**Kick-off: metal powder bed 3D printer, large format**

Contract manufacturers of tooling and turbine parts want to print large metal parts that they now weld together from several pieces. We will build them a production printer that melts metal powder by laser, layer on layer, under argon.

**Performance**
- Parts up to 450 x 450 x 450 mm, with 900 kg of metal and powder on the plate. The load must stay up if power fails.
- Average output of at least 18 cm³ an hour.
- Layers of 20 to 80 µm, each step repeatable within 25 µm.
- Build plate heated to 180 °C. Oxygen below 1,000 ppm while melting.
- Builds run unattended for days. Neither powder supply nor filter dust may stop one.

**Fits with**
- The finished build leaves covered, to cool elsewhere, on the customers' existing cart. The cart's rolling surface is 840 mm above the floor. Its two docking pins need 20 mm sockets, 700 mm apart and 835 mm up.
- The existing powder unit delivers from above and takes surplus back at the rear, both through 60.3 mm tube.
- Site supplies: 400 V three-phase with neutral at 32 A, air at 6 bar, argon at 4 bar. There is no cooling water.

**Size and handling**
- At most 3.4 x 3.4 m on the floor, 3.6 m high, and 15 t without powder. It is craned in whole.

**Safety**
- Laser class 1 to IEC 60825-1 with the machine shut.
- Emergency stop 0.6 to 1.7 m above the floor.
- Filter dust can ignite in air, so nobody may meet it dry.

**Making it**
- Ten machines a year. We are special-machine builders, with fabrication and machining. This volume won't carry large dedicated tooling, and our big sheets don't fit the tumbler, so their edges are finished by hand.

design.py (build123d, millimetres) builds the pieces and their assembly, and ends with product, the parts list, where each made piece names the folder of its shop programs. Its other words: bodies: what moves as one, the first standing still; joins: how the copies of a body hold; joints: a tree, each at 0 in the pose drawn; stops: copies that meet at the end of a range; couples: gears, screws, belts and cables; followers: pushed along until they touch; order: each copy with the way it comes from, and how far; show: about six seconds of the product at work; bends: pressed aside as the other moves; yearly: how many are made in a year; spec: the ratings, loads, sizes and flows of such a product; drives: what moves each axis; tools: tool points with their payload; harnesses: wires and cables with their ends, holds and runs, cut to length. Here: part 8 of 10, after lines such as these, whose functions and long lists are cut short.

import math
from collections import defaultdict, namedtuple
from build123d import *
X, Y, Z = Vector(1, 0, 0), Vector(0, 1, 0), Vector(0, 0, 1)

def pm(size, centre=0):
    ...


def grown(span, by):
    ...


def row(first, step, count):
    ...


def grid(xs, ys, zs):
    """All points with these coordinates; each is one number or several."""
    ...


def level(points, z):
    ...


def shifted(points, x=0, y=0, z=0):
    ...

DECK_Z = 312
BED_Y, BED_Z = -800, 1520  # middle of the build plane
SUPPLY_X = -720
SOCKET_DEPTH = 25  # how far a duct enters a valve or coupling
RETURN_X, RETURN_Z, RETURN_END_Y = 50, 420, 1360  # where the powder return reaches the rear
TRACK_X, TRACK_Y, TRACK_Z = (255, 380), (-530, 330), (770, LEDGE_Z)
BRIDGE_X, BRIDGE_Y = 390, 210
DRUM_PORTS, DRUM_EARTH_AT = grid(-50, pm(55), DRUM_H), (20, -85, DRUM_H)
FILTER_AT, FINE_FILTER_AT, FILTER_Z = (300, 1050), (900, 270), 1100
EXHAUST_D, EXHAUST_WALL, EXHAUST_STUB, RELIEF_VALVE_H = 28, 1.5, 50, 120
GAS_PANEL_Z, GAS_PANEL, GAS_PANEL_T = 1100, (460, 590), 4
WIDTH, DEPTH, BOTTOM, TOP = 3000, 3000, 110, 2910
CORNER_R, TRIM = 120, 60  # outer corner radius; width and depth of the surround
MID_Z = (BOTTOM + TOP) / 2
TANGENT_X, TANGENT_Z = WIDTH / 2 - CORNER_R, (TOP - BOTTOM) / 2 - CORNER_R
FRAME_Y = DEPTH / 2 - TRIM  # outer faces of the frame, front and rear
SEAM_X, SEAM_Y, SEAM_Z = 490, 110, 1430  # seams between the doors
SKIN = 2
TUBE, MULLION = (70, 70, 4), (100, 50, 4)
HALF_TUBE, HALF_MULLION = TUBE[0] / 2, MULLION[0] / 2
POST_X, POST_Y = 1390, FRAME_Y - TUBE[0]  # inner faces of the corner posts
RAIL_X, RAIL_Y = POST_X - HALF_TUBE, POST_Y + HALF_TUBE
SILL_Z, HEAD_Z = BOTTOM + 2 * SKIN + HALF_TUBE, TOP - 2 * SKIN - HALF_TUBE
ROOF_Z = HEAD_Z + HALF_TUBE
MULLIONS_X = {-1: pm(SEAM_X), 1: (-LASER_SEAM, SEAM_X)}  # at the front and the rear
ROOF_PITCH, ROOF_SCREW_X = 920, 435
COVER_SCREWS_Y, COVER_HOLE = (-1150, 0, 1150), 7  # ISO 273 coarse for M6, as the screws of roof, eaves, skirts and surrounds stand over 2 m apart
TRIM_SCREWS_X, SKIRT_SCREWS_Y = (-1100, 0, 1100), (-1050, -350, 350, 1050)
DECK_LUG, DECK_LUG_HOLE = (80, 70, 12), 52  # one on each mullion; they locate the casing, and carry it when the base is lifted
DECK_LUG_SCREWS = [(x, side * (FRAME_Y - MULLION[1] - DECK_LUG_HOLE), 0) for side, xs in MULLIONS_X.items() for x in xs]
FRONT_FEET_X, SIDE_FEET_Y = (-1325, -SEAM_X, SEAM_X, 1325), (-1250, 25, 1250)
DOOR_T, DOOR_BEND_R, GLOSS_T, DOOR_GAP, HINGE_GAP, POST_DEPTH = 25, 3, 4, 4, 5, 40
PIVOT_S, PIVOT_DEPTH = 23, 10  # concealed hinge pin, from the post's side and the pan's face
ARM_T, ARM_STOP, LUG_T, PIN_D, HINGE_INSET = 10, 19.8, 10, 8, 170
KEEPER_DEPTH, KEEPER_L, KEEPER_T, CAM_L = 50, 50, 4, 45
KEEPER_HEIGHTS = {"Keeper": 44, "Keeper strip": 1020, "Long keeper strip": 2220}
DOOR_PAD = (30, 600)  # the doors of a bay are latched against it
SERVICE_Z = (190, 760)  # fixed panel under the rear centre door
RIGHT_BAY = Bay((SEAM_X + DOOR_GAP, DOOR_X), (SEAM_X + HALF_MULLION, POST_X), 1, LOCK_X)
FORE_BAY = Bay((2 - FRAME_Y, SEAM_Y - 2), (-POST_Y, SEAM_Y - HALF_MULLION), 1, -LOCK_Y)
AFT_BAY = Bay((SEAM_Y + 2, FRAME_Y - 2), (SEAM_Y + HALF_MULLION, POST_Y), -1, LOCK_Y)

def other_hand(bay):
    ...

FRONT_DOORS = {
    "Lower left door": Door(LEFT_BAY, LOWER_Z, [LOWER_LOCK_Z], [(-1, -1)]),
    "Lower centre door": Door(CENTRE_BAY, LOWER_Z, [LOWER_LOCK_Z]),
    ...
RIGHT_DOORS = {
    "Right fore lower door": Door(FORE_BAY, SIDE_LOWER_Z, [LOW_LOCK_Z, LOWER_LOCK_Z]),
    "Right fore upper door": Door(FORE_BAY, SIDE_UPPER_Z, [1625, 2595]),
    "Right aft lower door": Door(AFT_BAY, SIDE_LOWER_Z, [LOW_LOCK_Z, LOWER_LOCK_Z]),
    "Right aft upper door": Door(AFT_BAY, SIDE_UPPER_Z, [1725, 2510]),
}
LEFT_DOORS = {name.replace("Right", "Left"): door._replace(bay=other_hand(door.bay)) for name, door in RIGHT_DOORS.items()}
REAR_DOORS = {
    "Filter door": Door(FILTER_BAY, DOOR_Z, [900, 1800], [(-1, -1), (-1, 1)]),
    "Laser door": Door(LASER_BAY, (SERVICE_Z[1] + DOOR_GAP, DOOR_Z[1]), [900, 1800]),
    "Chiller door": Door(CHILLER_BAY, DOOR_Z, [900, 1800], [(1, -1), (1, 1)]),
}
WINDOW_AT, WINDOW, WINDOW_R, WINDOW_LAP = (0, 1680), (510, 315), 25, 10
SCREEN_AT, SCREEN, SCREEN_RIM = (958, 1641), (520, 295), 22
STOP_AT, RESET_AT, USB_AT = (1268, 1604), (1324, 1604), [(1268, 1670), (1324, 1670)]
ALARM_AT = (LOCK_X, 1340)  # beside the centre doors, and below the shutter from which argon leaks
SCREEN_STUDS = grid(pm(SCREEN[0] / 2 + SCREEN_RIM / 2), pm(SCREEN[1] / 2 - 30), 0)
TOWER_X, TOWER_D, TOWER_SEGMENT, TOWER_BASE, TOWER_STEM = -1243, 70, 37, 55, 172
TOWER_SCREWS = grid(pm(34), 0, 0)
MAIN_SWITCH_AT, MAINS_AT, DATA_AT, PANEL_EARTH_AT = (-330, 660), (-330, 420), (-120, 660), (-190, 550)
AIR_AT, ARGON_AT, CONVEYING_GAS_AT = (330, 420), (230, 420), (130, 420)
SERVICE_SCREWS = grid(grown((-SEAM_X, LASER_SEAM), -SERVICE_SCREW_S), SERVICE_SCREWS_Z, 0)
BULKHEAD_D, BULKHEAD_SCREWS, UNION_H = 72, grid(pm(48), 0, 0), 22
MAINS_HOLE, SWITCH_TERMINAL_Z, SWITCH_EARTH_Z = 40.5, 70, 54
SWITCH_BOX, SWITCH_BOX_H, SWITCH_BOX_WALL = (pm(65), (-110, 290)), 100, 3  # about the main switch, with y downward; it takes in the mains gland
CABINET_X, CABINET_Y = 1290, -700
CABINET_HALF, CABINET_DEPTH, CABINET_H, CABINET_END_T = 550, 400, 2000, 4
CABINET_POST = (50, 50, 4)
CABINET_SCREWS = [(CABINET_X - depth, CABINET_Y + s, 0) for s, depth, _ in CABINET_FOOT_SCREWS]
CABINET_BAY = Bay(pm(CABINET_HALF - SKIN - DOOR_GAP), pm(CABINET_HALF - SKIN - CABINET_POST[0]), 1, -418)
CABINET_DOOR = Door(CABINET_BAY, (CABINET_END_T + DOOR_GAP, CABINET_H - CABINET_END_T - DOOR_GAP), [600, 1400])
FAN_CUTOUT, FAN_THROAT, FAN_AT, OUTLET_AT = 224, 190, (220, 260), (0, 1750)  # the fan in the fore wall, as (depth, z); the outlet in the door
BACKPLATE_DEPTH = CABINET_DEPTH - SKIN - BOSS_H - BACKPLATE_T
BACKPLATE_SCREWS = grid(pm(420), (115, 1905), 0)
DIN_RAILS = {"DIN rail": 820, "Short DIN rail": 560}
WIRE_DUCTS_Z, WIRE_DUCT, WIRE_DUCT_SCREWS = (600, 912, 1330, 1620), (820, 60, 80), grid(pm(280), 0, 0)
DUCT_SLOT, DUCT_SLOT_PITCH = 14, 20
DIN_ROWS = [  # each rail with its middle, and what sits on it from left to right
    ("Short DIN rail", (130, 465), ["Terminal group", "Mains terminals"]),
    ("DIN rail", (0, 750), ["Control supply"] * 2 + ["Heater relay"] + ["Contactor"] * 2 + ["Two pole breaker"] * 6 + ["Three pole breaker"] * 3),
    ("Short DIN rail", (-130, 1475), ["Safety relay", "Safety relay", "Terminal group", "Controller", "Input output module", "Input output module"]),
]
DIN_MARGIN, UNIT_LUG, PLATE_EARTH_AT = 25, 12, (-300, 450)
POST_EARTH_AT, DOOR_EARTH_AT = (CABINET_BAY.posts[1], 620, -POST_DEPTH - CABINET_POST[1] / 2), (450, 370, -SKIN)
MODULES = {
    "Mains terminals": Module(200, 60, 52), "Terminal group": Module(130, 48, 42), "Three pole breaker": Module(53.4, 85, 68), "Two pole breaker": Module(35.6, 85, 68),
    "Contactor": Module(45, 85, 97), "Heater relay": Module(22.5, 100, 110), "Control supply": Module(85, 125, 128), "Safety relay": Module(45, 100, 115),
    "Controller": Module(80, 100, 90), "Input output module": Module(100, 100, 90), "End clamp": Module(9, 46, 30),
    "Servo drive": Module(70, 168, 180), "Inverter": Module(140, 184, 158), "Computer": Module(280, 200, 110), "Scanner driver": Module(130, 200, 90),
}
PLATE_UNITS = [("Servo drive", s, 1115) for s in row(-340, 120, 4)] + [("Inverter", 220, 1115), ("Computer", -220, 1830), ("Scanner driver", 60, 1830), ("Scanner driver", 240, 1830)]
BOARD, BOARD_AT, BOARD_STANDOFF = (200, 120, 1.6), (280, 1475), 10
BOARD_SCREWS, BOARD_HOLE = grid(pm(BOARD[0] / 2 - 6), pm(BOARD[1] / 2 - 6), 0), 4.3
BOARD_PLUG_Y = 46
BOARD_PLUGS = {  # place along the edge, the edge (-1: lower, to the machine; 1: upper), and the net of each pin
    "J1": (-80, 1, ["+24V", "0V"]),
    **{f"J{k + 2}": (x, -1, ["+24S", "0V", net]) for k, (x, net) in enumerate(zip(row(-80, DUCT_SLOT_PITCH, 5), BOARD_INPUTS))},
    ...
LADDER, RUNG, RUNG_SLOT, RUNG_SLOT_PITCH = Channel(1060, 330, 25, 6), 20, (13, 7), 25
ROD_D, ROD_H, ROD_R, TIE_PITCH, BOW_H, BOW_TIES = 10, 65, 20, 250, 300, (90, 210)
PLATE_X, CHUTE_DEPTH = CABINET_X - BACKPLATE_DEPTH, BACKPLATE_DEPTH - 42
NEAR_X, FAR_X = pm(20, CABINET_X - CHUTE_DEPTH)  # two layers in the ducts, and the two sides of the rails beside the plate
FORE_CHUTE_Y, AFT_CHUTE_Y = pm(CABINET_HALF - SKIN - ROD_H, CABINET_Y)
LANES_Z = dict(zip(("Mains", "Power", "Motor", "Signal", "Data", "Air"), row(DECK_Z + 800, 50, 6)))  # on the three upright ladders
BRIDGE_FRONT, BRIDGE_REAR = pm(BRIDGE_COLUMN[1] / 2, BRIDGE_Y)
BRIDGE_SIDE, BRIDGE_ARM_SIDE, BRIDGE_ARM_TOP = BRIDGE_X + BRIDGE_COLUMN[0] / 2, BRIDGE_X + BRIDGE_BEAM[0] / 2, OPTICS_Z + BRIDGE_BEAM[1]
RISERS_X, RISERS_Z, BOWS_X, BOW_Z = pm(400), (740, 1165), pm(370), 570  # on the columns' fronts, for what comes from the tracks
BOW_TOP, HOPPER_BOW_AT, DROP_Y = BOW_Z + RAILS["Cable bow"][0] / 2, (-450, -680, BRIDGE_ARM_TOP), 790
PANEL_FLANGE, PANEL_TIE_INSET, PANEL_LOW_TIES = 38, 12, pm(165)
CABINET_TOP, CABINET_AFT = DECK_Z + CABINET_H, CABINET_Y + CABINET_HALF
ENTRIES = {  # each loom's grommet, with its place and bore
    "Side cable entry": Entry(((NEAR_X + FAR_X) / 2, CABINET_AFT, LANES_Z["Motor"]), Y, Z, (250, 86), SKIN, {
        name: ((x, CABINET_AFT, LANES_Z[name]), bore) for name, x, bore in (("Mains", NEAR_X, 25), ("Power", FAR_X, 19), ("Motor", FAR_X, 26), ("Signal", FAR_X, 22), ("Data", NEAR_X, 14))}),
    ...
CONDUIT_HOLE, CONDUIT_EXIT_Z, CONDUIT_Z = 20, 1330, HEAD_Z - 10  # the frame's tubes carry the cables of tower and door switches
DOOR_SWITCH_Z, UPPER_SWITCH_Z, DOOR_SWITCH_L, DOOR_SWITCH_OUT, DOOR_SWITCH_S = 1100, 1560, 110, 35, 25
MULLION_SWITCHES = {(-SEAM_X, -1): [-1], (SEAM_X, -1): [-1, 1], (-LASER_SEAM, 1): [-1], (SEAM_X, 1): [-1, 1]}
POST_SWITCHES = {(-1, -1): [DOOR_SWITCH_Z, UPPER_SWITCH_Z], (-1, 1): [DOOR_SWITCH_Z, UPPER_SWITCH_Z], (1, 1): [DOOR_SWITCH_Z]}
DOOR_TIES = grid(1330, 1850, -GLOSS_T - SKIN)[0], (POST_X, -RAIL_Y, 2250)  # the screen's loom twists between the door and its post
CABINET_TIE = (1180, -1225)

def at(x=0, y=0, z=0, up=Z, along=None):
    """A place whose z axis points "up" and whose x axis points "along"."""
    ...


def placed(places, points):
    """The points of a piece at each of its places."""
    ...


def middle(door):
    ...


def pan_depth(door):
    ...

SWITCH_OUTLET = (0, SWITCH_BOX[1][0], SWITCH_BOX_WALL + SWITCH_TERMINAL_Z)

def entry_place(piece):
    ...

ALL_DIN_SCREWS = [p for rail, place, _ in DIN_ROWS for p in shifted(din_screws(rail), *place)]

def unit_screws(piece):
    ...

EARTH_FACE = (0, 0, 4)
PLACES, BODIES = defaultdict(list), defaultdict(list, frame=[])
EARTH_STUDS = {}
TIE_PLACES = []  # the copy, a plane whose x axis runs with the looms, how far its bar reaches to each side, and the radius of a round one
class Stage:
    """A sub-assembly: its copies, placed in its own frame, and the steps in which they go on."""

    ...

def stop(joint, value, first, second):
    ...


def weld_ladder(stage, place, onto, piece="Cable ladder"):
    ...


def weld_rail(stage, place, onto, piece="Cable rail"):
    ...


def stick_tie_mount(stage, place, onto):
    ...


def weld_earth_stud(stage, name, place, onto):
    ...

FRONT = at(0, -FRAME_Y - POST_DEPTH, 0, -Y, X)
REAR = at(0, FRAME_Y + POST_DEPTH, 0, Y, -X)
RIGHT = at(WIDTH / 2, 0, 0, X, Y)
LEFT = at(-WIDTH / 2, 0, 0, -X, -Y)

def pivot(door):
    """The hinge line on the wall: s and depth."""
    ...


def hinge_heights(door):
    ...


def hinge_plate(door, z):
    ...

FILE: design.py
def swing(door):
    """The angle at which the door's fold meets the shoulder of the hinge arm."""
    edge = abs(door.bay.span[door.bay.hinge > 0] - pivot(door)[0]) - SKIN
    back = pan_depth(door) - PIVOT_DEPTH
    return round(math.degrees(math.atan2(back, -edge) - math.asin(ARM_STOP / math.hypot(edge, back))), 1)


def unlocked(name, door):
    return {f"{name.lower()} latch {k + 1}": 90 for k in range(len(door.locks))}


def opened(doors, *names):
    """Joint values with these doors unlatched and open."""
    values = {}
    for name in names:
        values |= unlocked(name, doors[name]) | {name.lower(): 90}
    return values


def cam_points_down(door):
    return abs(door.bay.posts[door.bay.hinge < 0] - door.bay.lock) < CAM_L + 5


def weld_door_fittings(wall, doors, posts):
    """Hinge arms on one post of a bay, keepers on the other; posts: the left and the right one. Returns each door's arms."""
    bay = doors[0].bay
    side, drop = bay.hinge, (CAM_L - 10) * cam_points_down(doors[0])
    arms = [wall.each("Hinge arm", [hinge_plate(door, z) for z in hinge_heights(door)], Z, weld=posts[side > 0]) for door in doors]
    served = [door.locks for door in doors]
    for locks in [sum(served, [])] if bay in (FORE_BAY, other_hand(FORE_BAY)) else served:
        piece = next(piece for piece, height in KEEPER_HEIGHTS.items() if height > locks[-1] - locks[0])
        wall.put(piece, at(bay.posts[side < 0], (locks[0] + locks[-1]) / 2 - drop, -KEEPER_DEPTH - KEEPER_T / 2, Z, X * side), weld=posts[side < 0])
    return arms


def stick_door_pad(wall, bay, z, posts):
    side = bay.hinge
    return wall.put("Door pad", at(bay.span[side < 0] + side * DOOR_PAD[0] / 2, z, -POST_DEPTH), glue=posts[side < 0])


def hang_door(wall, name, door, cushion, arms, housing="Bright latch housing", fit_out=None, first=None, hatch=None):
    """hatch: an opening in the door through which its cams are passed, where there is no way in from behind."""
    body, side = name.lower(), door.bay.hinge
    (s, depth), heights = pivot(door), [z + ARM_T / 2 for z in hinge_heights(door)]
    face = -GLOSS_T * door.glazed
    leaf = wall.aside(body, body=body)
    pan = leaf.put(name, at(*middle(door), face))
    leaf.each("Hinge lug", [hinge_plate(door, z + LUG_T / 2) for z in heights], -Z, weld=pan)
    sheets = [pan]
    if door.glazed:
        sheets.append(leaf.put(name.split()[1].title() + " gloss panel", at(*middle(door)), glue=pan))
    wall.joint(body, "hinge", (s, heights[0], depth), Y * side, range=[0, swing(door)], after=(first or {}) | unlocked(name, door))
    stop(body, 0, pan, cushion)
    stop(body, swing(door), pan, arms[0])
    cam_way = -Y if cam_points_down(door) else X * -side
    locks = {latch: at(door.bay.lock, z, 0, Z, cam_way) for latch, z in zip(unlocked(name, door), door.locks)}
    for latch, place in locks.items():
        lock = leaf.within(place)
        lock.put(housing, snap=sheets)
        lock.joint(latch, "hinge", axis=Z * side, range=[0, 90])
    if fit_out:
        fit_out(leaf, pan)
    wall.take(leaf, Z, 200)
    wall.each("Hinge pin", [at(s, z, depth, Y) for z in heights], [Y * 30, X * -side * 40, Z * -120])
    for latch, place in locks.items():
        wall.put("Latch cam", place, [Z * -100, Vector(hatch) - place.position, Z * 250] if hatch else -Z, 192, latch)
    return pan


def fit_window(leaf, pan):
    leaf.put("Front window", at(*WINDOW_AT), glue=pan)


def fit_alarm(leaf, pan):
    leaf.put("Oxygen alarm", at(*ALARM_AT), glue=pan)


def fit_controls(leaf, pan):
    back = -GLOSS_T - SKIN
    studs = shifted(SCREEN_STUDS, *SCREEN_AT, back)
    leaf.each("Clinch stud", [at(*p, up=-Z) for p in level(studs, -GLOSS_T)], press=pan)
    weld_ladder(leaf, at(*DOOR_TIES[0], -Z, Y), pan, "Tie bridge")
    leaf.steps[1:1] = leaf.steps.pop(), leaf.steps.pop()  # both go onto the bare pan
    leaf.put("Screen", at(*SCREEN_AT), -Z)
    leaf.each("Nut M5", [at(*p, up=-Z) for p in shifted(studs, z=-2)], -Z)
    for name, place, moving, travel in (("Stop", STOP_AT, "head", 5), ("Reset", RESET_AT, "cap", 4)):
        button, joint = leaf.within(at(*place)), f"{name.lower()} button"
        parts = button.unit({f"{name} button body": None, f"{name} button {moving}": joint})
        button.put(f"{name} contacts", at(z=back, up=-Z), -Z)
        button.joint(joint, "slide", axis=-Z, range=[0, travel], holds_by=parts)
    leaf.each("USB socket", [at(*p) for p in USB_AT])
    leaf.each("Panel nut", [at(*p, back, -Z) for p in USB_AT], -Z)


def fit_service_panel(wall):
    wall = wall.within(at(z=SKIN - POST_DEPTH))
    panel = wall.aside("service panel")
    weld_earth_stud(panel, "service panel", at(*PANEL_EARTH_AT, -SKIN, -Z), panel.put("Service panel", at(0, SERVICE_Z[0])))
    ports = [AIR_AT, ARGON_AT, CONVEYING_GAS_AT]
    panel.each("Bulkhead union", [at(*p) for p in ports])
    panel.put("Data socket", at(*DATA_AT))
    panel.each("Panel nut", [at(*p, -SKIN, -Z) for p in ports + [DATA_AT]], -Z)
    fit_powder_coupling(panel.within(at(-RETURN_X, RETURN_Z)), "Powder return pipe-1")
    wall.take(panel, Z, 200)
    wall.screws(6, 10, SERVICE_SCREWS)
    wall.put("Mains gland", at(*MAINS_AT))
    switch = wall.unit({"Main switch front": None, "Main switch handle": "main switch"}, at(*MAIN_SWITCH_AT))
    wall.joint("main switch", "hinge", (*MAIN_SWITCH_AT, 0), range=[0, 90], holds_by=switch)
    from_above = [Y * 1800, X * 30 - Z * 40, Y * 800]  # through the open roof, and down behind the filter
    wall.put("Switch box", at(*MAIN_SWITCH_AT, -SKIN, -Z), [Z * -40, *from_above])
    wall.put("Mains gland nut", at(*MAINS_AT, -SKIN - SWITCH_BOX_WALL, -Z), -Z)
    wall.put("Main switch contacts", at(*MAIN_SWITCH_AT, -SKIN - SWITCH_BOX_WALL, -Z), [Z * -100, Y * 200, Z * 60, *from_above])
    wall.put("Switch box lid", at(*MAIN_SWITCH_AT, -SKIN - SWITCH_BOX_H, -Z), -Z, 30)


def fit_powder_coupling(sheet, pipe):
    sheet.put("Powder coupling", travel=150, clamp=pipe)
    sheet.screws(6, 12, level(BULKHEAD_SCREWS, -SKIN), -Z)

def weld_casing_frame(frame):
    """Returns the walls, each with its doors and, from left to right, its posts."""
    sills = [frame.put("Sill rail", at(0, -RAIL_Y, SILL_Z))]
    side_sills = frame.each("Side sill", [at(x, 0, SILL_Z - SKIN, Z, Y) for x in pm(RAIL_X)], weld=sills[0])
    sills.append(frame.put("Sill rail", at(0, RAIL_Y, SILL_Z), Y, weld=side_sills))
    corners, mullions, heads, side_posts = [], [], [], []
    for sill, j, wall in zip(sills, (-1, 1), ("Front", "Rear")):
        y = j * (FRAME_Y - MULLION[1] / 2)
        frame.each("Foot bush", [at(x, j * RAIL_Y, BOTTOM) for x in FRONT_FEET_X], -Z, weld=sill)
        corners.append([frame.put("Corner post", at(i * POST_X, j * RAIL_Y, MID_Z, Z, X * i), X * i, weld=sill) for i in (-1, 1)])
        mullions.append(frame.each(f"{wall} mullion", [at(x, y, SILL_Z + HALF_TUBE) for x in MULLIONS_X[j]], weld=sill))
        for x, mullion in zip(MULLIONS_X[j], mullions[-1]):
            frame.put("Deck lug", at(x, j * (FRAME_Y - MULLION[1]), DECK_Z, Z, X * -j), Y * -j, weld=mullion)
        heads.append(frame.put(f"{wall} head rail", at(0, j * RAIL_Y, HEAD_Z), weld=corners[-1] + mullions[-1]))
    for k, i in enumerate((-1, 1)):
        frame.each("Foot bush", [at(i * RAIL_X, y, BOTTOM) for y in SIDE_FEET_Y], -Z, weld=side_sills[k])
        head = frame.put("Side head rail", at(i * RAIL_X, 0, HEAD_Z, Z, Y), weld=heads)
        frame.put("Roof beam", at(i * ROOF_PITCH / 2, 0, ROOF_Z - MULLION[1] / 2, Z, Y), weld=heads)
        side_posts.append(frame.put("Side post", at(i * POST_X, SEAM_Y, MID_Z, Z, X * i), X * i, weld=[side_sills[k], head]))
        frame.put("Front waist rail", at(i * sum(RIGHT_BAY.posts) / 2, MULLION[1] / 2 - FRAME_Y, SEAM_Z, Y), -Y, weld=[corners[0][k], mullions[0][k]])
        frame.put("Side waist rail", at(i * (POST_X + MULLION[1] / 2), sum(AFT_BAY.posts) / 2, SEAM_Z, X), X * i, weld=[corners[1][k], side_posts[k]])
    return [(FRONT, FRONT_DOORS, [corners[0][0], *mullions[0], corners[0][1]]),
            (REAR, REAR_DOORS, [corners[1][1], *mullions[1][::-1], corners[1][0]]),
            (RIGHT, RIGHT_DOORS, [corners[0][1], side_posts[1], corners[1][1]]),
            (LEFT, LEFT_DOORS, [corners[1][0], side_posts[0], corners[0][0]])]


def fit_surround(machine, name, wall):
    face = machine.within(wall * at(0, MID_Z, -POST_DEPTH))
    surround = face.aside(name)
    x, z = (WIDTH - TRIM) / 2, (TOP - BOTTOM - TRIM) / 2
    bottom, upper = surround.put("Surround rail", at(0, -z)), []
    for i, low, high in ((-1, -X, Y), (1, -Y, X)):
        corner = surround.put("Surround corner", at(i * TANGENT_X, -TANGENT_Z, 0, Z, low), weld=bottom)
        stile = surround.put("Surround stile", at(i * x, 0, 0, Z, Y), weld=corner)
        upper.append(surround.put("Surround corner", at(i * TANGENT_X, TANGENT_Z, 0, Z, high), weld=stile))
    surround.put("Surround rail", at(0, z), weld=upper)
    face.take(surround)
    face.screws(6, 80, grid(TRIM_SCREWS_X, pm(z), -TUBE[0]), -Z)


def fit_tower(roof):
    tower = roof.aside("signal tower")
    tower.put("Tower foot")
    for piece, z in zip(("Green lamp", "Amber lamp", "Red lamp", "Tower cap"), row(TOWER_STEM + TOWER_BASE, TOWER_SEGMENT, 4)):
        tower.put(piece, at(z=z))
    roof.take(tower)
    roof.screws(5, 12, level(TOWER_SCREWS, 6))


def fit_roof(machine):
    left = machine.aside("left roof")
    left.put("Left roof sheet", at(-ROOF_PITCH, 0, ROOF_Z))
    fit_powder_coupling(left.within(at(SUPPLY_X, BED_Y, ROOF_Z + SKIN)), "Feed stub-1")
    machine.take(left, Z, 150)
    machine.put("Roof sheet", at(0, 0, ROOF_Z))
    machine.put("Right roof sheet", at(ROOF_PITCH, 0, ROOF_Z))
    machine.put("Exhaust pipe", place_of("Relief valve-1") * at(z=RELIEF_VALVE_H - SOCKET_DEPTH), Z, 800, clamp="Relief valve-1")
    machine.screws(6, 10, grid(pm(ROOF_SCREW_X) + pm(ROOF_PITCH - ROOF_SCREW_X), COVER_SCREWS_Y, ROOF_Z + SKIN))
    machine.each("Eave", [at(i * TANGENT_X, 0, MID_Z + TANGENT_Z, Z, X * i) for i in (-1, 1)], Z, 150)
    machine.screws(6, 10, grid(pm(RAIL_X), COVER_SCREWS_Y, TOP))
    fit_tower(machine.within(at(TOWER_X, -RAIL_Y, ROOF_Z + SKIN)))


def fit_door_switches(frame):
    """With the grommets by which their cables enter and leave the tubes."""
    holes_in = {"Front head rail-1": at(FAR_X, -RAIL_Y, HEAD_Z - HALF_TUBE, -Z)}
    for (x, j), sides in MULLION_SWITCHES.items():
        frame.each("Door switch", [at(x + side * DOOR_SWITCH_S, j * FRAME_Y, DOOR_SWITCH_Z, Y * j) for side in sides], Y * j)
        holes_in[f"{'Rear' if j > 0 else 'Front'} mullion-{1 + (x > 0)}"] = at(x, j * (FRAME_Y - MULLION[1]), CONDUIT_EXIT_Z, Y * -j)
    for (i, j), heights in POST_SWITCHES.items():
        frame.each("Door switch", [at(i * (POST_X + TUBE[0]), j * RAIL_Y, z, X * i) for z in heights], X * i)
        holes_in[f"Corner post-{1 + (i > 0) + 2 * (j > 0)}"] = at(i * POST_X, j * RAIL_Y, CONDUIT_EXIT_Z, X * -i)
    for tube, place in holes_in.items():
        frame.within(place).put("Grommet", travel=20, snap=tube)


def fit_casing(machine):
    frame = machine.aside("casing")
    bays = []
    for place, doors, posts in weld_casing_frame(frame):
        wall = frame.within(place)
        for bay, *pair in zip(sorted({door.bay for door in doors.values()}), posts, posts[1:]):
            names, hung = zip(*[(name, door) for name, door in doors.items() if door.bay == bay])
            bays.append((wall, bay, pair, zip(names, hung, weld_door_fittings(wall, hung, pair))))
    for i in (-1, 1):
        frame.put("Skirt", at(i * TANGENT_X, 0, MID_Z - TANGENT_Z, -Z, X * i), -Z, 200)
        frame.screws(6, 10, grid(i * RAIL_X, SKIRT_SCREWS_Y, BOTTOM), -Z)
    frame.each("Foot", [at(*p) for p in grid(FRONT_FEET_X, pm(RAIL_Y), 0) + grid(pm(RAIL_X), SIDE_FEET_Y, 0)], -Z, 120)
    stick_tie_mount(frame, at(*DOOR_TIES[1], -X, Z), "Corner post-2")
    weld_earth_stud(frame, "frame", at(SEAM_X, FRAME_Y - MULLION[1], MAIN_SWITCH_AT[1], -Y), "Rear mullion-2")
    fit_door_switches(frame)
    fit_surround(frame, "front surround", FRONT)
    fit_surround(frame, "rear surround", REAR)
    fit_outs = {"Upper centre door": fit_window, "Upper right door": fit_controls, "Lower right door": fit_alarm}
    for wall, bay, posts, leaves in bays:
        cushion = stick_door_pad(wall, bay, SEAM_Z, posts)
        for name, door, arms in leaves:
            housing = "Black latch housing" if door.glazed else "Latch housing" if name in FRONT_DOORS else "Bright latch housing"
            hang_door(wall, name, door, cushion, arms, housing, fit_outs.get(name))
    machine.take(frame, [Z * 400, Y * -25, Z * TOP])  # the front lugs pass the table's edge
    machine.screws(12, 35, level(DECK_LUG_SCREWS, DECK_Z + DECK_LUG[2]), beyond=Vector(300, -17))
    fit_service_panel(machine.within(REAR))
    fit_roof(machine)


def build_mounting_plate(plate):
    weld_earth_stud(plate, "mounting plate", at(*PLATE_EARTH_AT), plate.put("Mounting plate"))
    rails = [plate.put(kind, at(*place)) for kind, place, _ in DIN_ROWS]
    plate.screws(4, 8, level(ALL_DIN_SCREWS, 1))
    for rail, (kind, (middle_s, z), pieces) in zip(rails, DIN_ROWS):
        s, last = pm(DIN_RAILS[kind] / 2 - DIN_MARGIN, middle_s)
        for piece in ["End clamp", *pieces, "End clamp"]:
            plate.put(piece, at(s + MODULES[piece].width / 2, z), X, last - s + 2 * DIN_MARGIN, clamp=[rail] * (piece == "End clamp"))
            s += MODULES[piece].width
    plate.each("Wire duct", [at(0, z) for z in WIRE_DUCTS_Z])
    plate.screws(4, 8, placed([at(0, z, 2) for z in WIRE_DUCTS_Z], WIRE_DUCT_SCREWS))
    for piece, s, z in PLATE_UNITS:
        plate.put(piece, at(s, z))
        plate.screws(4, 8, shifted(unit_screws(piece), s, z, 4))
    board = plate.within(at(*BOARD_AT))
    board.each("Board standoff", [at(*p) for p in BOARD_SCREWS])
    board.put("Interface board", at(z=BOARD_STANDOFF))
    board.screws(4, 8, level(BOARD_SCREWS, BOARD_STANDOFF + BOARD[2]))


def fit_door_stud(leaf, pan):
    weld_earth_stud(leaf, "cabinet door", at(*DOOR_EARTH_AT, -Z, Y), pan)


def fit_cabinet(machine):
    wall = machine.within(at(CABINET_X, CABINET_Y, DECK_Z, X, Y))
    box = wall.aside("cabinet")
    plan = box.within(at(up=Y))
    ends = [plan.put("Cabinet floor")]
    shell = plan.put("Cabinet shell", at(z=CABINET_END_T), weld=ends)
    post_places = grid(grown(CABINET_BAY.posts, CABINET_POST[0] / 2), POST_DEPTH + CABINET_POST[1] / 2, CABINET_END_T)
    posts = plan.each("Cabinet post", [at(*p) for p in post_places], -Y, weld=[shell, *ends])
    box.each("Plate boss", [at(*p) for p in level(BACKPLATE_SCREWS, SKIN - CABINET_DEPTH)], weld=shell)
    for side in (-1, 1):
        weld_rail(box, at(side * (CABINET_HALF - SKIN), (CABINET_H + TIE_PITCH) / 2, -CHUTE_DEPTH, X * -side, Y), shell, "Cabinet rail")
    top = plan.put("Cabinet top", at(z=CABINET_H - CABINET_END_T), weld=[shell, *posts])
    arms, = weld_door_fittings(box, [CABINET_DOOR], posts)
    weld_earth_stud(box, "cabinet", at(*POST_EARTH_AT, -X), posts[1])
    wall.take(box, Z, 500)
    stick_tie_mount(machine, at(*CABINET_TIE, CABINET_TOP), top)
    machine.screws(10, 25, level(CABINET_SCREWS, DECK_Z + CABINET_END_T))
    plate = wall.aside("mounting plate", at(z=-BACKPLATE_DEPTH))
    build_mounting_plate(plate)
    wall.take(plate, Z, 500)
    wall.screws(8, 20, level(BACKPLATE_SCREWS, -BACKPLATE_DEPTH))
    cushion, outer_doors = stick_door_pad(wall, CABINET_BAY, CABINET_H / 2, posts), opened(RIGHT_DOORS, "Right fore lower door", "Right fore upper door")
    door = hang_door(wall, "Cabinet door", CABINET_DOOR, cushion, arms, fit_out=fit_door_stud, first=outer_doors, hatch=OUTLET_AT)
    wall.put("Cabinet outlet", at(*OUTLET_AT), body="cabinet door", snap=door)
    wall.within(at(up=Y)).put("Cabinet fan", at(-CABINET_HALF, *FAN_AT, -X), -X, 150, snap=shell)
    for piece, entry in ENTRIES.items():
        machine.put(piece, entry_place(piece), entry.out, 30, snap=top if entry.out == Z else shell)


# ======================================================================================== Cables and hoses
Line = namedtuple("Line", "kind d bend")  # bend: the least inner radius, in diameters
End = namedtuple("End", "name start out")
MAINS_CABLE, CHILLER_CABLE, LASER_CABLE = Line("5x10 cable", 18.4, 3), Line("4x2.5 cable", 9.6, 3), Line("3x1.5 cable", 7.1, 3)
HEATER_CABLE, THERMOCOUPLE = Line("3x1.5 silicone chain cable", 7.1, 3), Line("2x0.25 PTFE thermocouple chain cable", 4, 3)
BLOWER_CABLE, SERVO_CABLE, BRAKED_CABLE = Line("4x2.5 screened cable", 10.2, 5), Line("4x0.75 screened robot cable", 6.9, 5), Line("6x0.75 screened cable", 8, 5)
ENCODER_CABLE, ANALOGUE_CABLE, GALVO_CABLE = Line("6x0.25 screened robot cable", 6.1, 5), Line("3x0.25 screened cable", 4.9, 5), Line("6x0.34 screened cable", 6.4, 5)
REED_CABLE, SENSOR_CABLE, CONTROL_CABLE, SUPPLY_CABLE = Line("3x0.14 cable", 3.4, 3), Line("3x0.34 cable", 4.6, 3), Line("5x0.34 cable", 5.6, 3), Line("2x0.5 cable", 4.8, 3)
SWITCH_CABLE = Line("4x0.14 cable", 3.9, 3)
PATCH_CABLE, USB_CABLE, HDMI_CABLE, FIBRE = Line("Cat6", 5.8, 4), Line("USB cable", 4.5, 4), Line("HDMI cable", 6, 4), Line("armoured fibre", 8, 12)
AIR_HOSE, WATER_HOSE, WIDE_HOSE = Line("PU hose 6x4", 6, 3), Line("PU hose 8x6", 8, 3), Line("PU hose 12x8", 12, 3)
WIRE_D = {0.5: 1.7, 0.75: 2.3, 1.5: 3, 2.5: 3.7, 4: 4.2, 6: 4.8, 10: 6.1}
PLUG_L = {"M12": 40, "M12 power": 46, "M17": 52, "RJ45": 22, "HDMI": 30, "USB-A": 24, "USB-B": 24, "D-sub": 34, "C19": 52, "pluggable 5.08": 10, "Micro-Fit": 8, "ring M6": 11, "ferrule": 5}
LIKE_PLUGS, BOARD_PLUG_H, LIMP_D = ("M12", "D-sub", "C19"), 20, 6  # cables up to LIMP_D keep the shape that they are bent to
CONDUITS = {  # what the looms run inside of, with its spans
    **{f"Wire duct-{k}": ((PLATE_X, PLATE_X + WIRE_DUCT[2]), pm(WIRE_DUCT[0] / 2, CABINET_Y), pm(WIRE_DUCT[1] / 2, DECK_Z + z)) for k, z in enumerate(WIRE_DUCTS_Z, 1)},
    "Front head rail-1": (pm(POST_X), pm(HALF_TUBE, -RAIL_Y), pm(HALF_TUBE, HEAD_Z)),
    "Rear head rail-1": (pm(POST_X), pm(HALF_TUBE, RAIL_Y), pm(HALF_TUBE, HEAD_Z)),
    "Side head rail-2": (pm(HALF_TUBE, RAIL_X), pm(POST_Y), pm(HALF_TUBE, HEAD_Z)),
}
COLOURS = {"PE": "green-yellow", "N": "blue", "0V": "blue", "+24": "brown"}
CORE_COLOURS = ["black", "white", "grey", "pink", "violet", "red"]
PHASES = ["L1", "L2", "L3"]
UP, DOWN = 1, -1
CABINET_UNITS = {  # the letters of the circuit diagram
    "X0": "Mains terminals-1", "X1": "Terminal group-1", "X2": "Terminal group-2", "K3": "Heater relay-1", "T5": "Inverter-1", "PC": "Computer-1", "PLC": "Controller-1",
    **{f"{letter}{k}": f"{piece}-{k}" for letter, piece, count in (
        ("Q", "Three pole breaker", 3), ("F", "Two pole breaker", 6), ("K", "Contactor", 2), ("G", "Control supply", 2), ("S", "Safety relay", 2),
        ("IO", "Input output module", 2), ("T", "Servo drive", 4), ("A", "Scanner driver", 2)) for k in range(1, count + 1)},
}
LOOMS = []


def place_of(copy):
    piece, number = copy.rsplit("-", 1)
    return PLACES[piece][int(number) - 1]


def spot(point):
    return tuple(round(v, 1) + 0.0 for v in point)


def to(**coordinates):
    """A step of a lead: on to these coordinates."""
    return coordinates


def nets(circuit, *names):
    return [name if name == "PE" else f"{name}_{circuit}" for name in names]


def stretch_of(points, point):
    """Which straight of a lead the point lies on, how far along it, and the way of that straight."""
    for k, (a, b) in reversed(list(enumerate(zip(points, points[1:])))):
        if math.dist(a, point) + math.dist(point, b) - math.dist(a, b) < 1e-4:
            return k, math.dist(a, point), (Vector(b) - Vector(a)).normalized()


def laid_length(points, radius):
    legs = [Vector(b) - Vector(a) for a, b in zip(points, points[1:])]
    turns = [math.radians(a.get_angle(b)) for a, b in zip(legs, legs[1:])]
    return sum(leg.length for leg in legs) - sum(radius * (2 * math.tan(turn / 2) - turn) for turn in turns)


def bundle_d(lines):
    return math.hypot(*[line.d for line in lines]) * (1.2 if len(lines) > 1 else 1)


def manner(points, lines):
    """How a run that doesn't move is laid."""
    limp = all(line.kind == "wire" or line.d <= LIMP_D and line not in (AIR_HOSE, THERMOCOUPLE) for line in lines)
    length = laid_length(points, 0)
    for copy, spans in CONDUITS.items() if lines != [BLOWER_CABLE] else ():  # too stiff to be bent in a duct's slot
        clipped = [tuple(min(max(v, low), high) for v, (low, high) in zip(point, spans)) for point in points]
        if sum(math.dist(p, q) for p, q, *ends in zip(clipped, clipped[1:], points, points[1:]) if p in ends or q in ends) > 0.54 * length:
            return {"dressed": True} | ({} if limp and length < TIE_PITCH else {"in": copy})
    return ({"dressed": True} if limp else {}) | ({"cover": "ties"} if len(lines) > 3 and length > TIE_PITCH / 2 else {})


class Loom:
    """A harness. Each lead starts at an end and stops where it runs into another; it is tied wherever it passes a rung, rail or mount."""

    def __init__(self, name, radius):
        self.name, self.radius = name, radius
        self.ends, self.pins, self.holds, self.nodes, self.seats = {}, {}, {}, {}, {}
        self.leads, self.wires, self.cables, self.lines = [], [], [], []
        LOOMS.append(self)

    def add_end(self, name, words, point, out, length, pins=()):
        end = End(name, Vector(point) + Vector(out) * length, Vector(out))
        self.ends[name], self.pins[name], self.nodes[spot(end.start)] = words, list(pins), name
        return end

    def end(self, copy, by, point, out, pins=(), name=None, **more):
        """A plug, terminal or fitting, in the coordinates of its copy; pins: the nets in the order that its standard gives."""
        unit = Stage(copy, place_of(copy))
        name = name or f"{copy} {'abcdefghijkl'[sum(words.get('on') == copy for words in self.ends.values())]}"
        words = {"on": copy, "by": by, "at": unit.point(point), "out": unit.direction(out), **{k: unit.direction(v) if k == "row" else v for k, v in more.items()}}
        if by.split()[0] in LIKE_PLUGS:
            words["keyed"] = "numbered sleeve"
        return self.add_end(name, words, words["at"], words["out"], PLUG_L.get(by) or PLUG_L.get(by.rpartition(" ")[0], 0), pins)

    def port(self, copy, point, out, **more):
        """A hose's end in a push-in socket whose foot lies at the point."""
        return self.end(copy, "fitting", Vector(point) + out * 2, out, **more)

    def earth(self, stud, out, lift=0):
        """A ring on an earth stud; lift: it lies on another."""
        return self.end(EARTH_STUDS[stud], "ring M6", Vector(EARTH_FACE) + Z * lift, out, row=Z)

    def hold(self, point, **words):
        name = self.nodes.setdefault(spot(point), f"h{len(self.holds) + 1}")
        self.holds[name] = self.holds.get(name, {}) | words | {"at": spot(point)}
        return spot(point)

    def lead(self, *stops, **words):
        """Stops are ends, points, moves (vectors), steps, and numbers: how far the line leaves the end before it straight."""
        points = []
        for item in stops:
            if isinstance(item, End):
                points += [item.start, item.start + item.out * self.radius][::-1 if points else 1]
            elif isinstance(item, dict):
                points.append(Vector(*[item.get(axis, v) for axis, v in zip("xyz", points[-1])]))
            elif isinstance(item, (int, float)):
                points[-1] = points[-2] + (points[-1] - points[-2]).normalized() * item
            else:
                points.append(points[-1] + item if isinstance(item, Vector) else Vector(item))
        corners = []
        for point in map(Vector, map(spot, points)):
            if len(corners) > 1 and (corners[-1] - corners[-2]).cross(point - corners[-1]).length < 1:
                corners.pop()
            corners.append(point)
        self.leads.append(([spot(corner) for corner in corners], words))

    def pin(self, end, net):
        if net not in self.pins[end.name]:
            self.pins[end.name].append(net)
        return str(self.pins[end.name].index(net) + 1)

    def wire(self, first, second, names, size, amps, kind=""):
        for net in names:
            colour = "green-yellow" if net == "PE" else "blue" if net.split("_")[0] == "N" else "black" if net.split("_")[0] in (*PHASES, "L") else "violet"
            self.wires.append([net, *[f"{end.name}.{self.pin(end, net)}" for end in (first, second)], f"{size} mm2 {colour} {kind}".strip(), 0 if net == "PE" else amps])
            self.lines.append((Line("wire", WIRE_D[size], 2), first.name, second.name))

    def cable(self, line, first, second, names=(), amps=0.05):
        spare = iter(CORE_COLOURS)
        cores = [[net, self.pin(first, net), self.pin(second, net), COLOURS.get(net.split("_")[0][:3]) or next(spare), 0 if net == "PE" else amps] for net in names]
        self.cables.append({"kind": line.kind, "d": line.d, "from": first.name, "to": second.name} | ({"cores": cores} if cores else {}))
        self.lines.append((line, first.name, second.name))

    def tie_up(self, points):
        legs = [Vector(b) - Vector(a) for a, b in zip(points, points[1:])]
        room = [0, *[self.radius * math.sin(math.radians(min(a.get_angle(b), 90))) for a, b in zip(legs, legs[1:])], 0]  # that each bend needs
        straights = list(zip(map(Vector, points), legs, map(Vector.normalized, legs), room, room[1:]))
        for copy, bar, reach, rod in TIE_PLACES:
            for a, leg, way, before, after in straights:
                if abs(way.dot(bar.x_dir)) > 0.9999 and before <= round(far := (bar.origin - a).dot(way), 1) <= round(leg.length, 1) - after:
                    point = a + way * far
                    foot = bar.origin + bar.y_dir * max(-reach, min(reach, (point - bar.origin).dot(bar.y_dir)))
                    if (point - foot).length < TIE_REACH:
                        self.seats[self.hold(point, tie=copy)] = foot, (point - foot).normalized(), rod

    def branches(self):
        """Each lead, as far as the next tie after it has met another, or else a breakout one bend further; and how many of its straights are its own."""
        turned = set()
        for points, words in self.leads:
            for k, corner in enumerate(points[1:], 1):
                met = next(filter(None, (stretch_of(other, corner) for other, _ in self.leads if corner in turned or corner not in other)), None)
                if met and (k + 1 < len(points) or corner not in self.nodes):
                    onward = (Vector(points[k + 1]) - Vector(corner)).normalized() if k + 1 < len(points) else met[2]
                    ahead = [tuple(Vector(corner) + onward * far) for far in (0.8 * self.radius, self.radius + TIE_PITCH)]
                    held = sorted((where[1], hold["at"]) for hold in self.holds.values()
                                  if (where := stretch_of(ahead, hold["at"])) and (hold.keys() & {"tie", "by"} or where[1] < BREAKOUT_GAP))
                    yield points[:k + 1] + [self.hold(held[0][1] if held else Vector(corner) + onward * self.radius)], words, k
                    break
                turned.add(corner)
            else:
                yield points, words, len(points)

    def runs(self):
        """Each stretch between two ends or holds, with its corners."""
        for points, _ in self.leads:
            self.tie_up(points)
        for points, words, own in list(self.branches()):
            stops = sorted((*where[:2], point, spot(where[2] * 10)) for point in self.nodes if (where := stretch_of(points, point)) and (where[0] < own or point == points[-1]))
            for *_, point, way in stops:
                self.holds.get(self.nodes[point], {}).setdefault("along", way)
            for (j, _, first, _), (k, _, second, _) in zip(stops, stops[1:]):
                yield [first, *[p for p in points[j + 1:k + 1] if p != second], second], words

    def harness(self):
        runs, links, inside = list(self.runs()), defaultdict(dict), defaultdict(list)
        for k, (points, _) in enumerate(runs):
            first, second = self.nodes[points[0]], self.nodes[points[-1]]
            links[first][second] = links[second][first] = k
        for line, start, goal in self.lines:
            ways, reached = {start: []}, [start]
            for node in reached:
                for other in links[node].keys() - ways.keys():
                    ways[other] = ways[node] + [links[node][other]]
                    reached.append(other)
            for k in ways[goal]:
                inside[k].append(line)
        pulled = {}  # a tie pulls the bundle onto its bar
        for point, (foot, way, rod) in self.seats.items():
            across = max(bundle_d(inside[k]) for k in links[self.nodes[point]].values())
            pulled[point] = self.holds[self.nodes[point]]["at"] = spot(foot + way * (rod + across / 2 + 0.5))
        listed = []
        for k, (points, words) in enumerate(runs):
            first, second, lines = self.nodes[points[0]], self.nodes[points[-1]], inside[k]
            words = words | ({} if words.keys() & {"chain", "slack"} else manner(points, lines))
            radius = words.pop("radius", 1.15 * max(line.d * line.bend for line in lines) + bundle_d(lines) / 2)
            slack = words.pop("slack", 0 if len(points) < 3 or words.keys() & {"chain", "dressed"} else BEND_SLACK) + words.pop("spare", 0) * (len(points) > 2 and "dressed" not in words)
            points = [pulled.get(point, point) for point in points]
            led = [] if "chain" in words else points[1:-1] or [spot((Vector(points[0]) + Vector(points[1])) / 2)]
            listed.append({"via": [first, math.ceil(laid_length(points, radius) + slack - 0.01), *led, second]} | words)
        return {"name": self.name, "ends": self.ends, "holds": self.holds, "runs": listed, "wires": self.wires, "cables": self.cables}


class CabinetLoom(Loom):
    """It lies in one layer of the ducts, "lift" above their middle, and leaves them for a rail beside the plate; outside, it lies "half" off the ladders."""

    def __init__(self, name, radius, lift, half=0, root=None, spare=0):
        super().__init__(f"{name} loom", radius)
        self.lift, self.lane, self.spare, self.terminals = lift, LANES_Z.get(name), spare, {}
        self.front, self.rear, self.side, self.top = ladder_lines(half)
        if root:
            self.root = self.hold(root)
        else:
            entry = next(piece for piece in ENTRIES if name in ENTRIES[piece].grommets)
            self.root = self.hold(Vector(ENTRIES[entry].grommets[name][0]) + ENTRIES[entry].out * 8, by=f"{entry}-1")
        self.home = [to(y=self.front), to(x=self.root[0]), self.root]

    def through_duct(self, end, side, *stops):
        ducts = [(DECK_Z + z, k) for k, z in enumerate(WIRE_DUCTS_Z, 1) if (DECK_Z + z - end.start.Z) * side > 0]
        z, number = ducts[0 if side == UP else -1]
        self.lead(end, *stops, to(x=self.root[0], z=z + self.lift), to(y=min(self.root[1], AFT_CHUTE_Y)), to(z=self.root[2]), self.root, spare=self.spare)
        self.terminals[end.name] = end

    def terminal(self, unit, side, slot=None, by="ferrule"):
        """On the upper or lower side of a unit on the plate, in line with a slot of the duct there; without a number, the middle one."""
        name, copy = f"{unit} {'top' if side == UP else 'bottom'} {slot or ''}".strip(), CABINET_UNITS[unit]
        if name not in self.terminals:
            piece, centre = copy.rsplit("-", 1)[0], place_of(copy).position
            width, height, depth = MODULES[piece]
            free = [s for s in row(CABINET_Y - centre.Y - 400, DUCT_SLOT_PITCH, 41) if abs(s) <= width / 2 - 5]
            lug = UNIT_LUG * any(piece == listed for listed, _, _ in PLATE_UNITS)
            point = free[slot - 1] if slot else min(free, key=abs), side * (height / 2 - lug), depth / 2 if piece == "Contactor" else min(self.root[0] - PLATE_X, 0.7 * depth)
            pitch = 6.5 if unit == "X0" else 3.2 if piece in DIN_ROWS[-1][2] else 5
            words = {"row": X, "pitch": pitch} if by == "ferrule" else {"row": Z, "fitted_in_place": by.startswith(("pluggable", "D-sub"))}
            end = self.end(copy, by, point, Y * side, name=name, **words)
            if centre.Z + side * height > DECK_Z + WIRE_DUCTS_Z[0] - 100:
                self.through_duct(end, side, 15)
            else:
                self.lead(end, 30, to(x=self.root[0], z=centre.Z - 170), to(y=AFT_CHUTE_Y), to(z=self.root[2]), self.root, spare=self.spare)
                self.terminals[name] = end
        return self.terminals[name]

    def board_plug(self, ref):
        x, edge, pins = BOARD_PLUGS[ref]
        point, = placed([place_of("Interface board-1")], grid(x, edge * BOARD_PLUG_Y, BOARD[2]))
        end = self.add_end(ref, {"board": "Interface board-1", "ref": ref, "keyed": "coding pins", "fitted_in_place": True}, point, X, BOARD_PLUG_H, pins)
        self.through_duct(end, edge, FAR_X - end.start.X)
        return end

    def to_board(self, line, end, ref, amps=0.05):
        self.cable(line, self.board_plug(ref), end, BOARD_PLUGS[ref][2], amps)

    def sensor(self, copy, height, names):
        """M12: the supply on pins 1 and 3, the signal on 4."""
        return self.end(copy, "M12 4", (0, 0, height), Z, [names[0], None, *names[1:]])

    def off_side(self):
        """The stiffest cables leave the side ladder in one wide bend."""
        return [to(y=self.front + 180), to(x=self.side + 10, y=self.front + 70), to(x=self.side + 45, y=self.front)]

    def onto_front(self, run=None):
        """Up or down in front of the other looms, and into its own lane within this run."""
        return [to(y=0), to(z=self.lane), Vector(run or 2.5 * self.radius, self.front)]


def ladder_lines(half):
    """Where a loom lies on the front, rear, side and top ladder."""
    off = LADDER.height + half
    return BRIDGE_FRONT - off, BRIDGE_REAR + off, BRIDGE_SIDE + off, BRIDGE_ARM_TOP + off


TIE_REACH, BREAKOUT_GAP, BEND_SLACK = 22, 30, 4
BEFORE_PANEL_Y, BY_PANEL_Y = pm(GAS_PANEL[0] / 2 + 10, BRIDGE_Y)  # lines are tied to the gas panel's flanges as they pass
PAST_PANEL_X = PANEL_FLANGE + 35 - BRIDGE_SIDE
LIFT_PLUGS = {  # the lift head's cables part at the front ladder
    "heater": ("Power", "M12 power 3", HEATER_CABLE, nets("HEAT", "L", "N", "PE"), 8.7, (-330, 8, LANES_Z["Power"])),
    "thermocouple": ("Signal", "M12 4", THERMOCOUPLE, nets("TC", "PLUS", "MINUS"), 0.01, (-330, -20, LANES_Z["Signal"] - 22)),
    "scale": ("Signal", "M12 8", ENCODER_CABLE, nets("SCALE", "5V", "GND", "DATA", "NDATA", "CLOCK", "NCLOCK"), 0.2, (-330, -20, LANES_Z["Signal"] + 22)),
}


def lift_plug(loom, name, way):
    """One half of an inline pair; way: where its cable leaves."""
    owner, by, *_, point = LIFT_PLUGS[name]
    other = "Lift head lines" if way == X else f"{owner} loom"
    return loom.add_end(name, {"by": by, "at": point, "out": spot(way), "mates": f"{other}.{name}"}, point, way, PLUG_L[by.rpartition(" ")[0]])


def round_the_panel(loom):
    return [to(y=BY_PANEL_Y), to(z=loom.lane), to(x=PAST_PANEL_X), to(x=PAST_PANEL_X + 100, y=loom.rear)]


def over_bow(side, x, z):
    """From a track's rear end onto the bow of the column behind it, this far beside and above the rod."""
    return [to(y=BED_Y + TRACK_Y[1] + 10), to(x=BOWS_X[side > 0] + x, y=-370, z=BOW_TOP + z), to(y=-110)]

def wire_mains():
    feed, switched, switch = nets("SITE", *PHASES) + ["N", "PE"], [*PHASES, "N", "PE"], "Main switch contacts-1"
    lead = Loom("Supply lead", 70)
    gland = Stage("gland", place_of("Mains gland-1"))
    site = lead.add_end("site", {"by": "open", "at": gland.point((0, 0, 58)), "out": spot(-Y)}, gland.point((0, 0, 58)), -Y, 0)
    inlet = lead.end(switch, "ferrule", (0, 40, SWITCH_TERMINAL_Z), Y, row=X, pitch=12, after=switch)
    lead.lead(site, lead.hold(gland.point((0, 0, 20)), by="Mains gland-1"), to(y=inlet.start.Y), inlet, radius=66)
    lead.cable(MAINS_CABLE, site, inlet, feed, 24)
    loom = CabinetLoom("Mains", 75, 0, 13, spare=14)
    outlet = loom.end(switch, "ferrule", (0, -40, SWITCH_TERMINAL_Z), -Y, row=X, pitch=12, after=switch)
    loom.hold(placed(PLACES["Switch box"], shifted([SWITCH_OUTLET], y=-8))[0], by="Switch box-1")
    loom.lead(outlet, 150, to(x=loom.side, y=1260, z=loom.lane), *loom.off_side(), *loom.home)
    loom.cable(MAINS_CABLE, outlet, loom.terminal("X0", DOWN, 3), switched, 24)
    base, cabinet = loom.earth("base", X), loom.earth("cabinet", Y)
    loom.lead(base, 30, (NEAR_X - 70, -20, loom.lane - 40), (NEAR_X, -55, loom.lane), loom.root)
    loom.lead(cabinet, to(x=FAR_X + 30, y=AFT_CHUTE_Y - 45), to(x=NEAR_X), Vector(0, 45, -55), Z * -200)
    loom.wire(loom.terminal("X0", DOWN, 7), base, ["PE"], 10, 0)
    loom.wire(loom.terminal("X0", DOWN, 9), cabinet, ["PE"], 10, 0)
    for name, side, straight, way in (("frame", -1, 55, -X), ("service panel", 1, 85, -Y)):
        strap = Loom(f"{name.capitalize()} earth strap", 30)
        ends = strap.end(switch, "ferrule", (side * 32, 0, SWITCH_EARTH_Z), X * side, after=switch), strap.earth(name, way)
        strap.lead(ends[0], straight, ends[1])
        strap.wire(*ends, ["PE"], 10, 0)
    strap = Loom("Cabinet door earth strap", 40)
    ends = strap.earth("cabinet", -X, 1.5), strap.earth("cabinet door", X)
    strap.lead(*ends, slack=30)
    strap.wire(*ends, ["PE"], 6, 0, "flex")
    strap = Loom("Drum earth strap", 30)  # it stays on until the drum is out from under the filter
    ends = strap.end("Dust drum-1", "ring M6", Vector(DRUM_EARTH_AT) + Vector(EARTH_FACE), -Y, row=Z), strap.earth("frame", -Y, 1.5)
    strap.lead(ends[0], 60, (SEAM_X + 40, FILTER_AT[1] + 130, 540), to(x=SEAM_X, y=ends[1].start.Y - 50), ends[1], slack=BEND_SLACK)
    strap.wire(*ends, ["PE"], 6, 0, "flex")


def wire_distribution():
    """400 V and 230 V on the mounting plate."""
    loom = CabinetLoom("Distribution", 20, -14, root=(NEAR_X, FORE_CHUTE_Y, DECK_Z + CABINET_H / 2 - TIE_PITCH))
    t, wire = loom.terminal, loom.wire
    for slot, breaker, names, amps in ((1, "F1", ["L1", "N"], 8.7), (2, "F2", ["L2", "N"], 4), (6, "Q1", PHASES, 12), (7, "Q2", PHASES, 5.5), (8, "Q3", PHASES, 5.5)):
        wire(t("X0", UP, slot), t(breaker, DOWN), names, 6, amps)
    for first, second, side in (("Q1", "K1", UP), ("K1", "K2", DOWN)):
        wire(t(first, side), t(second, side), nets(first, *PHASES), 4, 12)
    for breaker, phase, slot, amps in (("F3", "L1", 3, 8), ("F4", "L2", 3, 8), ("F5", "L3", 4, 6), ("F6", "L3", 4, 6)):
        wire(t("K2", UP), t(breaker, UP), nets("K2", phase), 2.5, amps)
        wire(t("X0", UP, slot), t(breaker, UP), ["N"], 2.5, amps)
    for k, breaker in enumerate(("F3", "F4"), 1):
        wire(t(breaker, DOWN), t("X1", UP, k), nets(f"LASER{k}", "L", "N"), 2.5, 8)
    for k, breaker in enumerate(("F5", "F6", "F5", "F6"), 1):
        wire(t(breaker, DOWN), t(f"T{k}", DOWN), nets(breaker, "L", "N"), 1.5, 4)
    wire(t("Q2", UP), t("T5", DOWN), nets("Q2", *PHASES), 2.5, 5.5)
    wire(t("Q3", UP), t("X1", UP, 4), nets("CHILLER", *PHASES), 2.5, 5.5)
    wire(t("F1", UP), t("K3", UP), ["L_F1"], 2.5, 8.7)
    wire(t("K3", DOWN), t("X1", UP, 3), ["L_HEAT"], 2.5, 8.7)
    wire(t("F1", UP), t("X1", UP, 3), ["N_HEAT"], 2.5, 8.7)
    wire(t("F2", UP), t("X1", UP, 5), nets("F2", "L", "N"), 1.5, 4)
    wire(t("X0", UP, 5), t("X1", UP, 5), ["PE"], 2.5, 0)
    fan = loom.end("Cabinet fan-1", "screw", (FAN_CUTOUT / 2 - 4, 80, -60), X, row=Y, pitch=5)
    loom.lead(fan, to(x=NEAR_X), to(y=FORE_CHUTE_Y, z=760), loom.hold((NEAR_X, FORE_CHUTE_Y, DECK_Z + WIRE_DUCTS_Z[0] + 20)), loom.root)
    for first, second in ((t("X1", UP, 6), t("G2", DOWN)), (t("G2", DOWN), t("G1", DOWN)), (t("X1", UP, 6), fan)):
        wire(first, second, nets("F2", "L", "N", "PE"), 1.5, 3)
    for first, second in ((t("X0", UP, 9), "T5"), (t("X0", UP, 9), "T4"), (t("T4", DOWN), "T3"), (t("X0", UP, 5), "T2"), (t("T2", DOWN), "T1")):
        wire(first, t(second, DOWN), ["PE"], 2.5, 0)
    stud = loom.earth("mounting plate", Y)
    loom.through_duct(stud, UP, 30, Vector(NEAR_X - stud.start.X, 0, 45))
    wire(t("X0", UP, 10), stud, ["PE"], 10, 0)


def wire_controls():
    """24 V, the safety outputs and the buses on the mounting plate."""
    loom = CabinetLoom("Control", 40, 2, root=(NEAR_X, FORE_CHUTE_Y, DECK_Z + CABINET_H / 2))
    t, wire, supply = loom.terminal, loom.wire, ["+24V", "0V"]
    wire(t("G1", UP), t("X2", DOWN, 1), supply, 2.5, 12)
    for k in (1, 2):
        wire(t("G2", UP, k), t(f"A{k}", DOWN, 1), nets("G2", *supply), 2.5, 6)
        loom.cable(ENCODER_CABLE, t("PC", DOWN, 7 + k, "D-sub 9"), t(f"A{k}", DOWN, 3, "D-sub 9"), nets(f"A{k}", "TX", "NTX", "RX", "NRX", "GND"))
    wire(t("X2", UP, 1), t("PC", DOWN, 1), supply, 1.5, 4)
    for first, second in ((t("X2", UP, 2), t("S2", UP, 1)), (t("S2", UP, 1), t("S1", UP, 1)), (t("X2", UP, 3), t("PLC", UP, 1)), (t("X2", UP, 3), t("IO1", UP, 1)),
                          (t("IO1", UP, 1), t("IO2", UP, 1)), (t("X2", UP, 4), loom.board_plug("J1"))):
        wire(first, second, supply, 0.75, 2)
    for ref, end in (("J11", t("IO2", UP, 2)), ("J12", t("IO2", UP, 4)), ("J14", t("S2", UP, 2))):
        wire(end, loom.board_plug(ref), BOARD_PLUGS[ref][2], 0.5, 0.05)
    wire(t("S1", DOWN, 2), t("S2", DOWN, 1), nets("STOP", "OKA", "OKB"), 0.5, 0.05)
    wire(t("S2", DOWN, 1), t("IO1", DOWN, 1), nets("DOORS", "OK"), 0.5, 0.05)
    wire(t("X2", UP, 5), t("S2", UP, 1), ["DOORS0", f"DOORS{len(PLACES['Door switch'])}"], 0.5, 0.05)
    coils = {}
    for unit in ("K1", "K2", "K3"):
        copy = CABINET_UNITS[unit]
        s = (CABINET_Y - place_of(copy).position.Y + DUCT_SLOT_PITCH / 2) % DUCT_SLOT_PITCH - DUCT_SLOT_PITCH / 2
        coils[unit] = loom.end(copy, "ferrule", (s, MODULES[copy[:-2]].height / 2, 70), Y, name=f"{unit} coil", row=X, pitch=4)
        loom.through_duct(coils[unit], UP, 30)
    for unit, mirror in (("K1", ["MIRROR_OUT", "MIRROR_LINK"]), ("K2", ["MIRROR_BACK", "MIRROR_LINK"])):
        wire(t("S1", DOWN, 1), coils[unit], [f"COIL_{unit}", "0V", mirror[0]], 0.75, 0.3)
    wire(coils["K1"], coils["K2"], ["MIRROR_LINK"], 0.75, 0.05)
    wire(t("IO1", DOWN, 2), coils["K3"], ["HEAT", "0V"], 0.5, 0.05)
    wire(t("X2", DOWN, 2), t("T1", UP, 1), supply, 1.5, 3)
    wire(t("S2", DOWN, 2), t("T1", UP, 1), nets("STO", "A", "B"), 0.5, 0.1)
    loom.cable(PATCH_CABLE, t("PC", DOWN, 4, "RJ45"), t("PLC", UP, 3, "RJ45"))
    loom.cable(PATCH_CABLE, t("PLC", DOWN, 1, "RJ45"), t("T1", UP, 2, "RJ45"))
    for k in range(1, 5):
        wire(t(f"T{k}", UP, 1), t(f"T{k + 1}", UP, 1), supply + nets("STO", "A", "B"), 0.75, 2)
        loom.cable(PATCH_CABLE, t(f"T{k}", UP, 3, "RJ45"), t(f"T{k + 1}", UP, 2, "RJ45"))
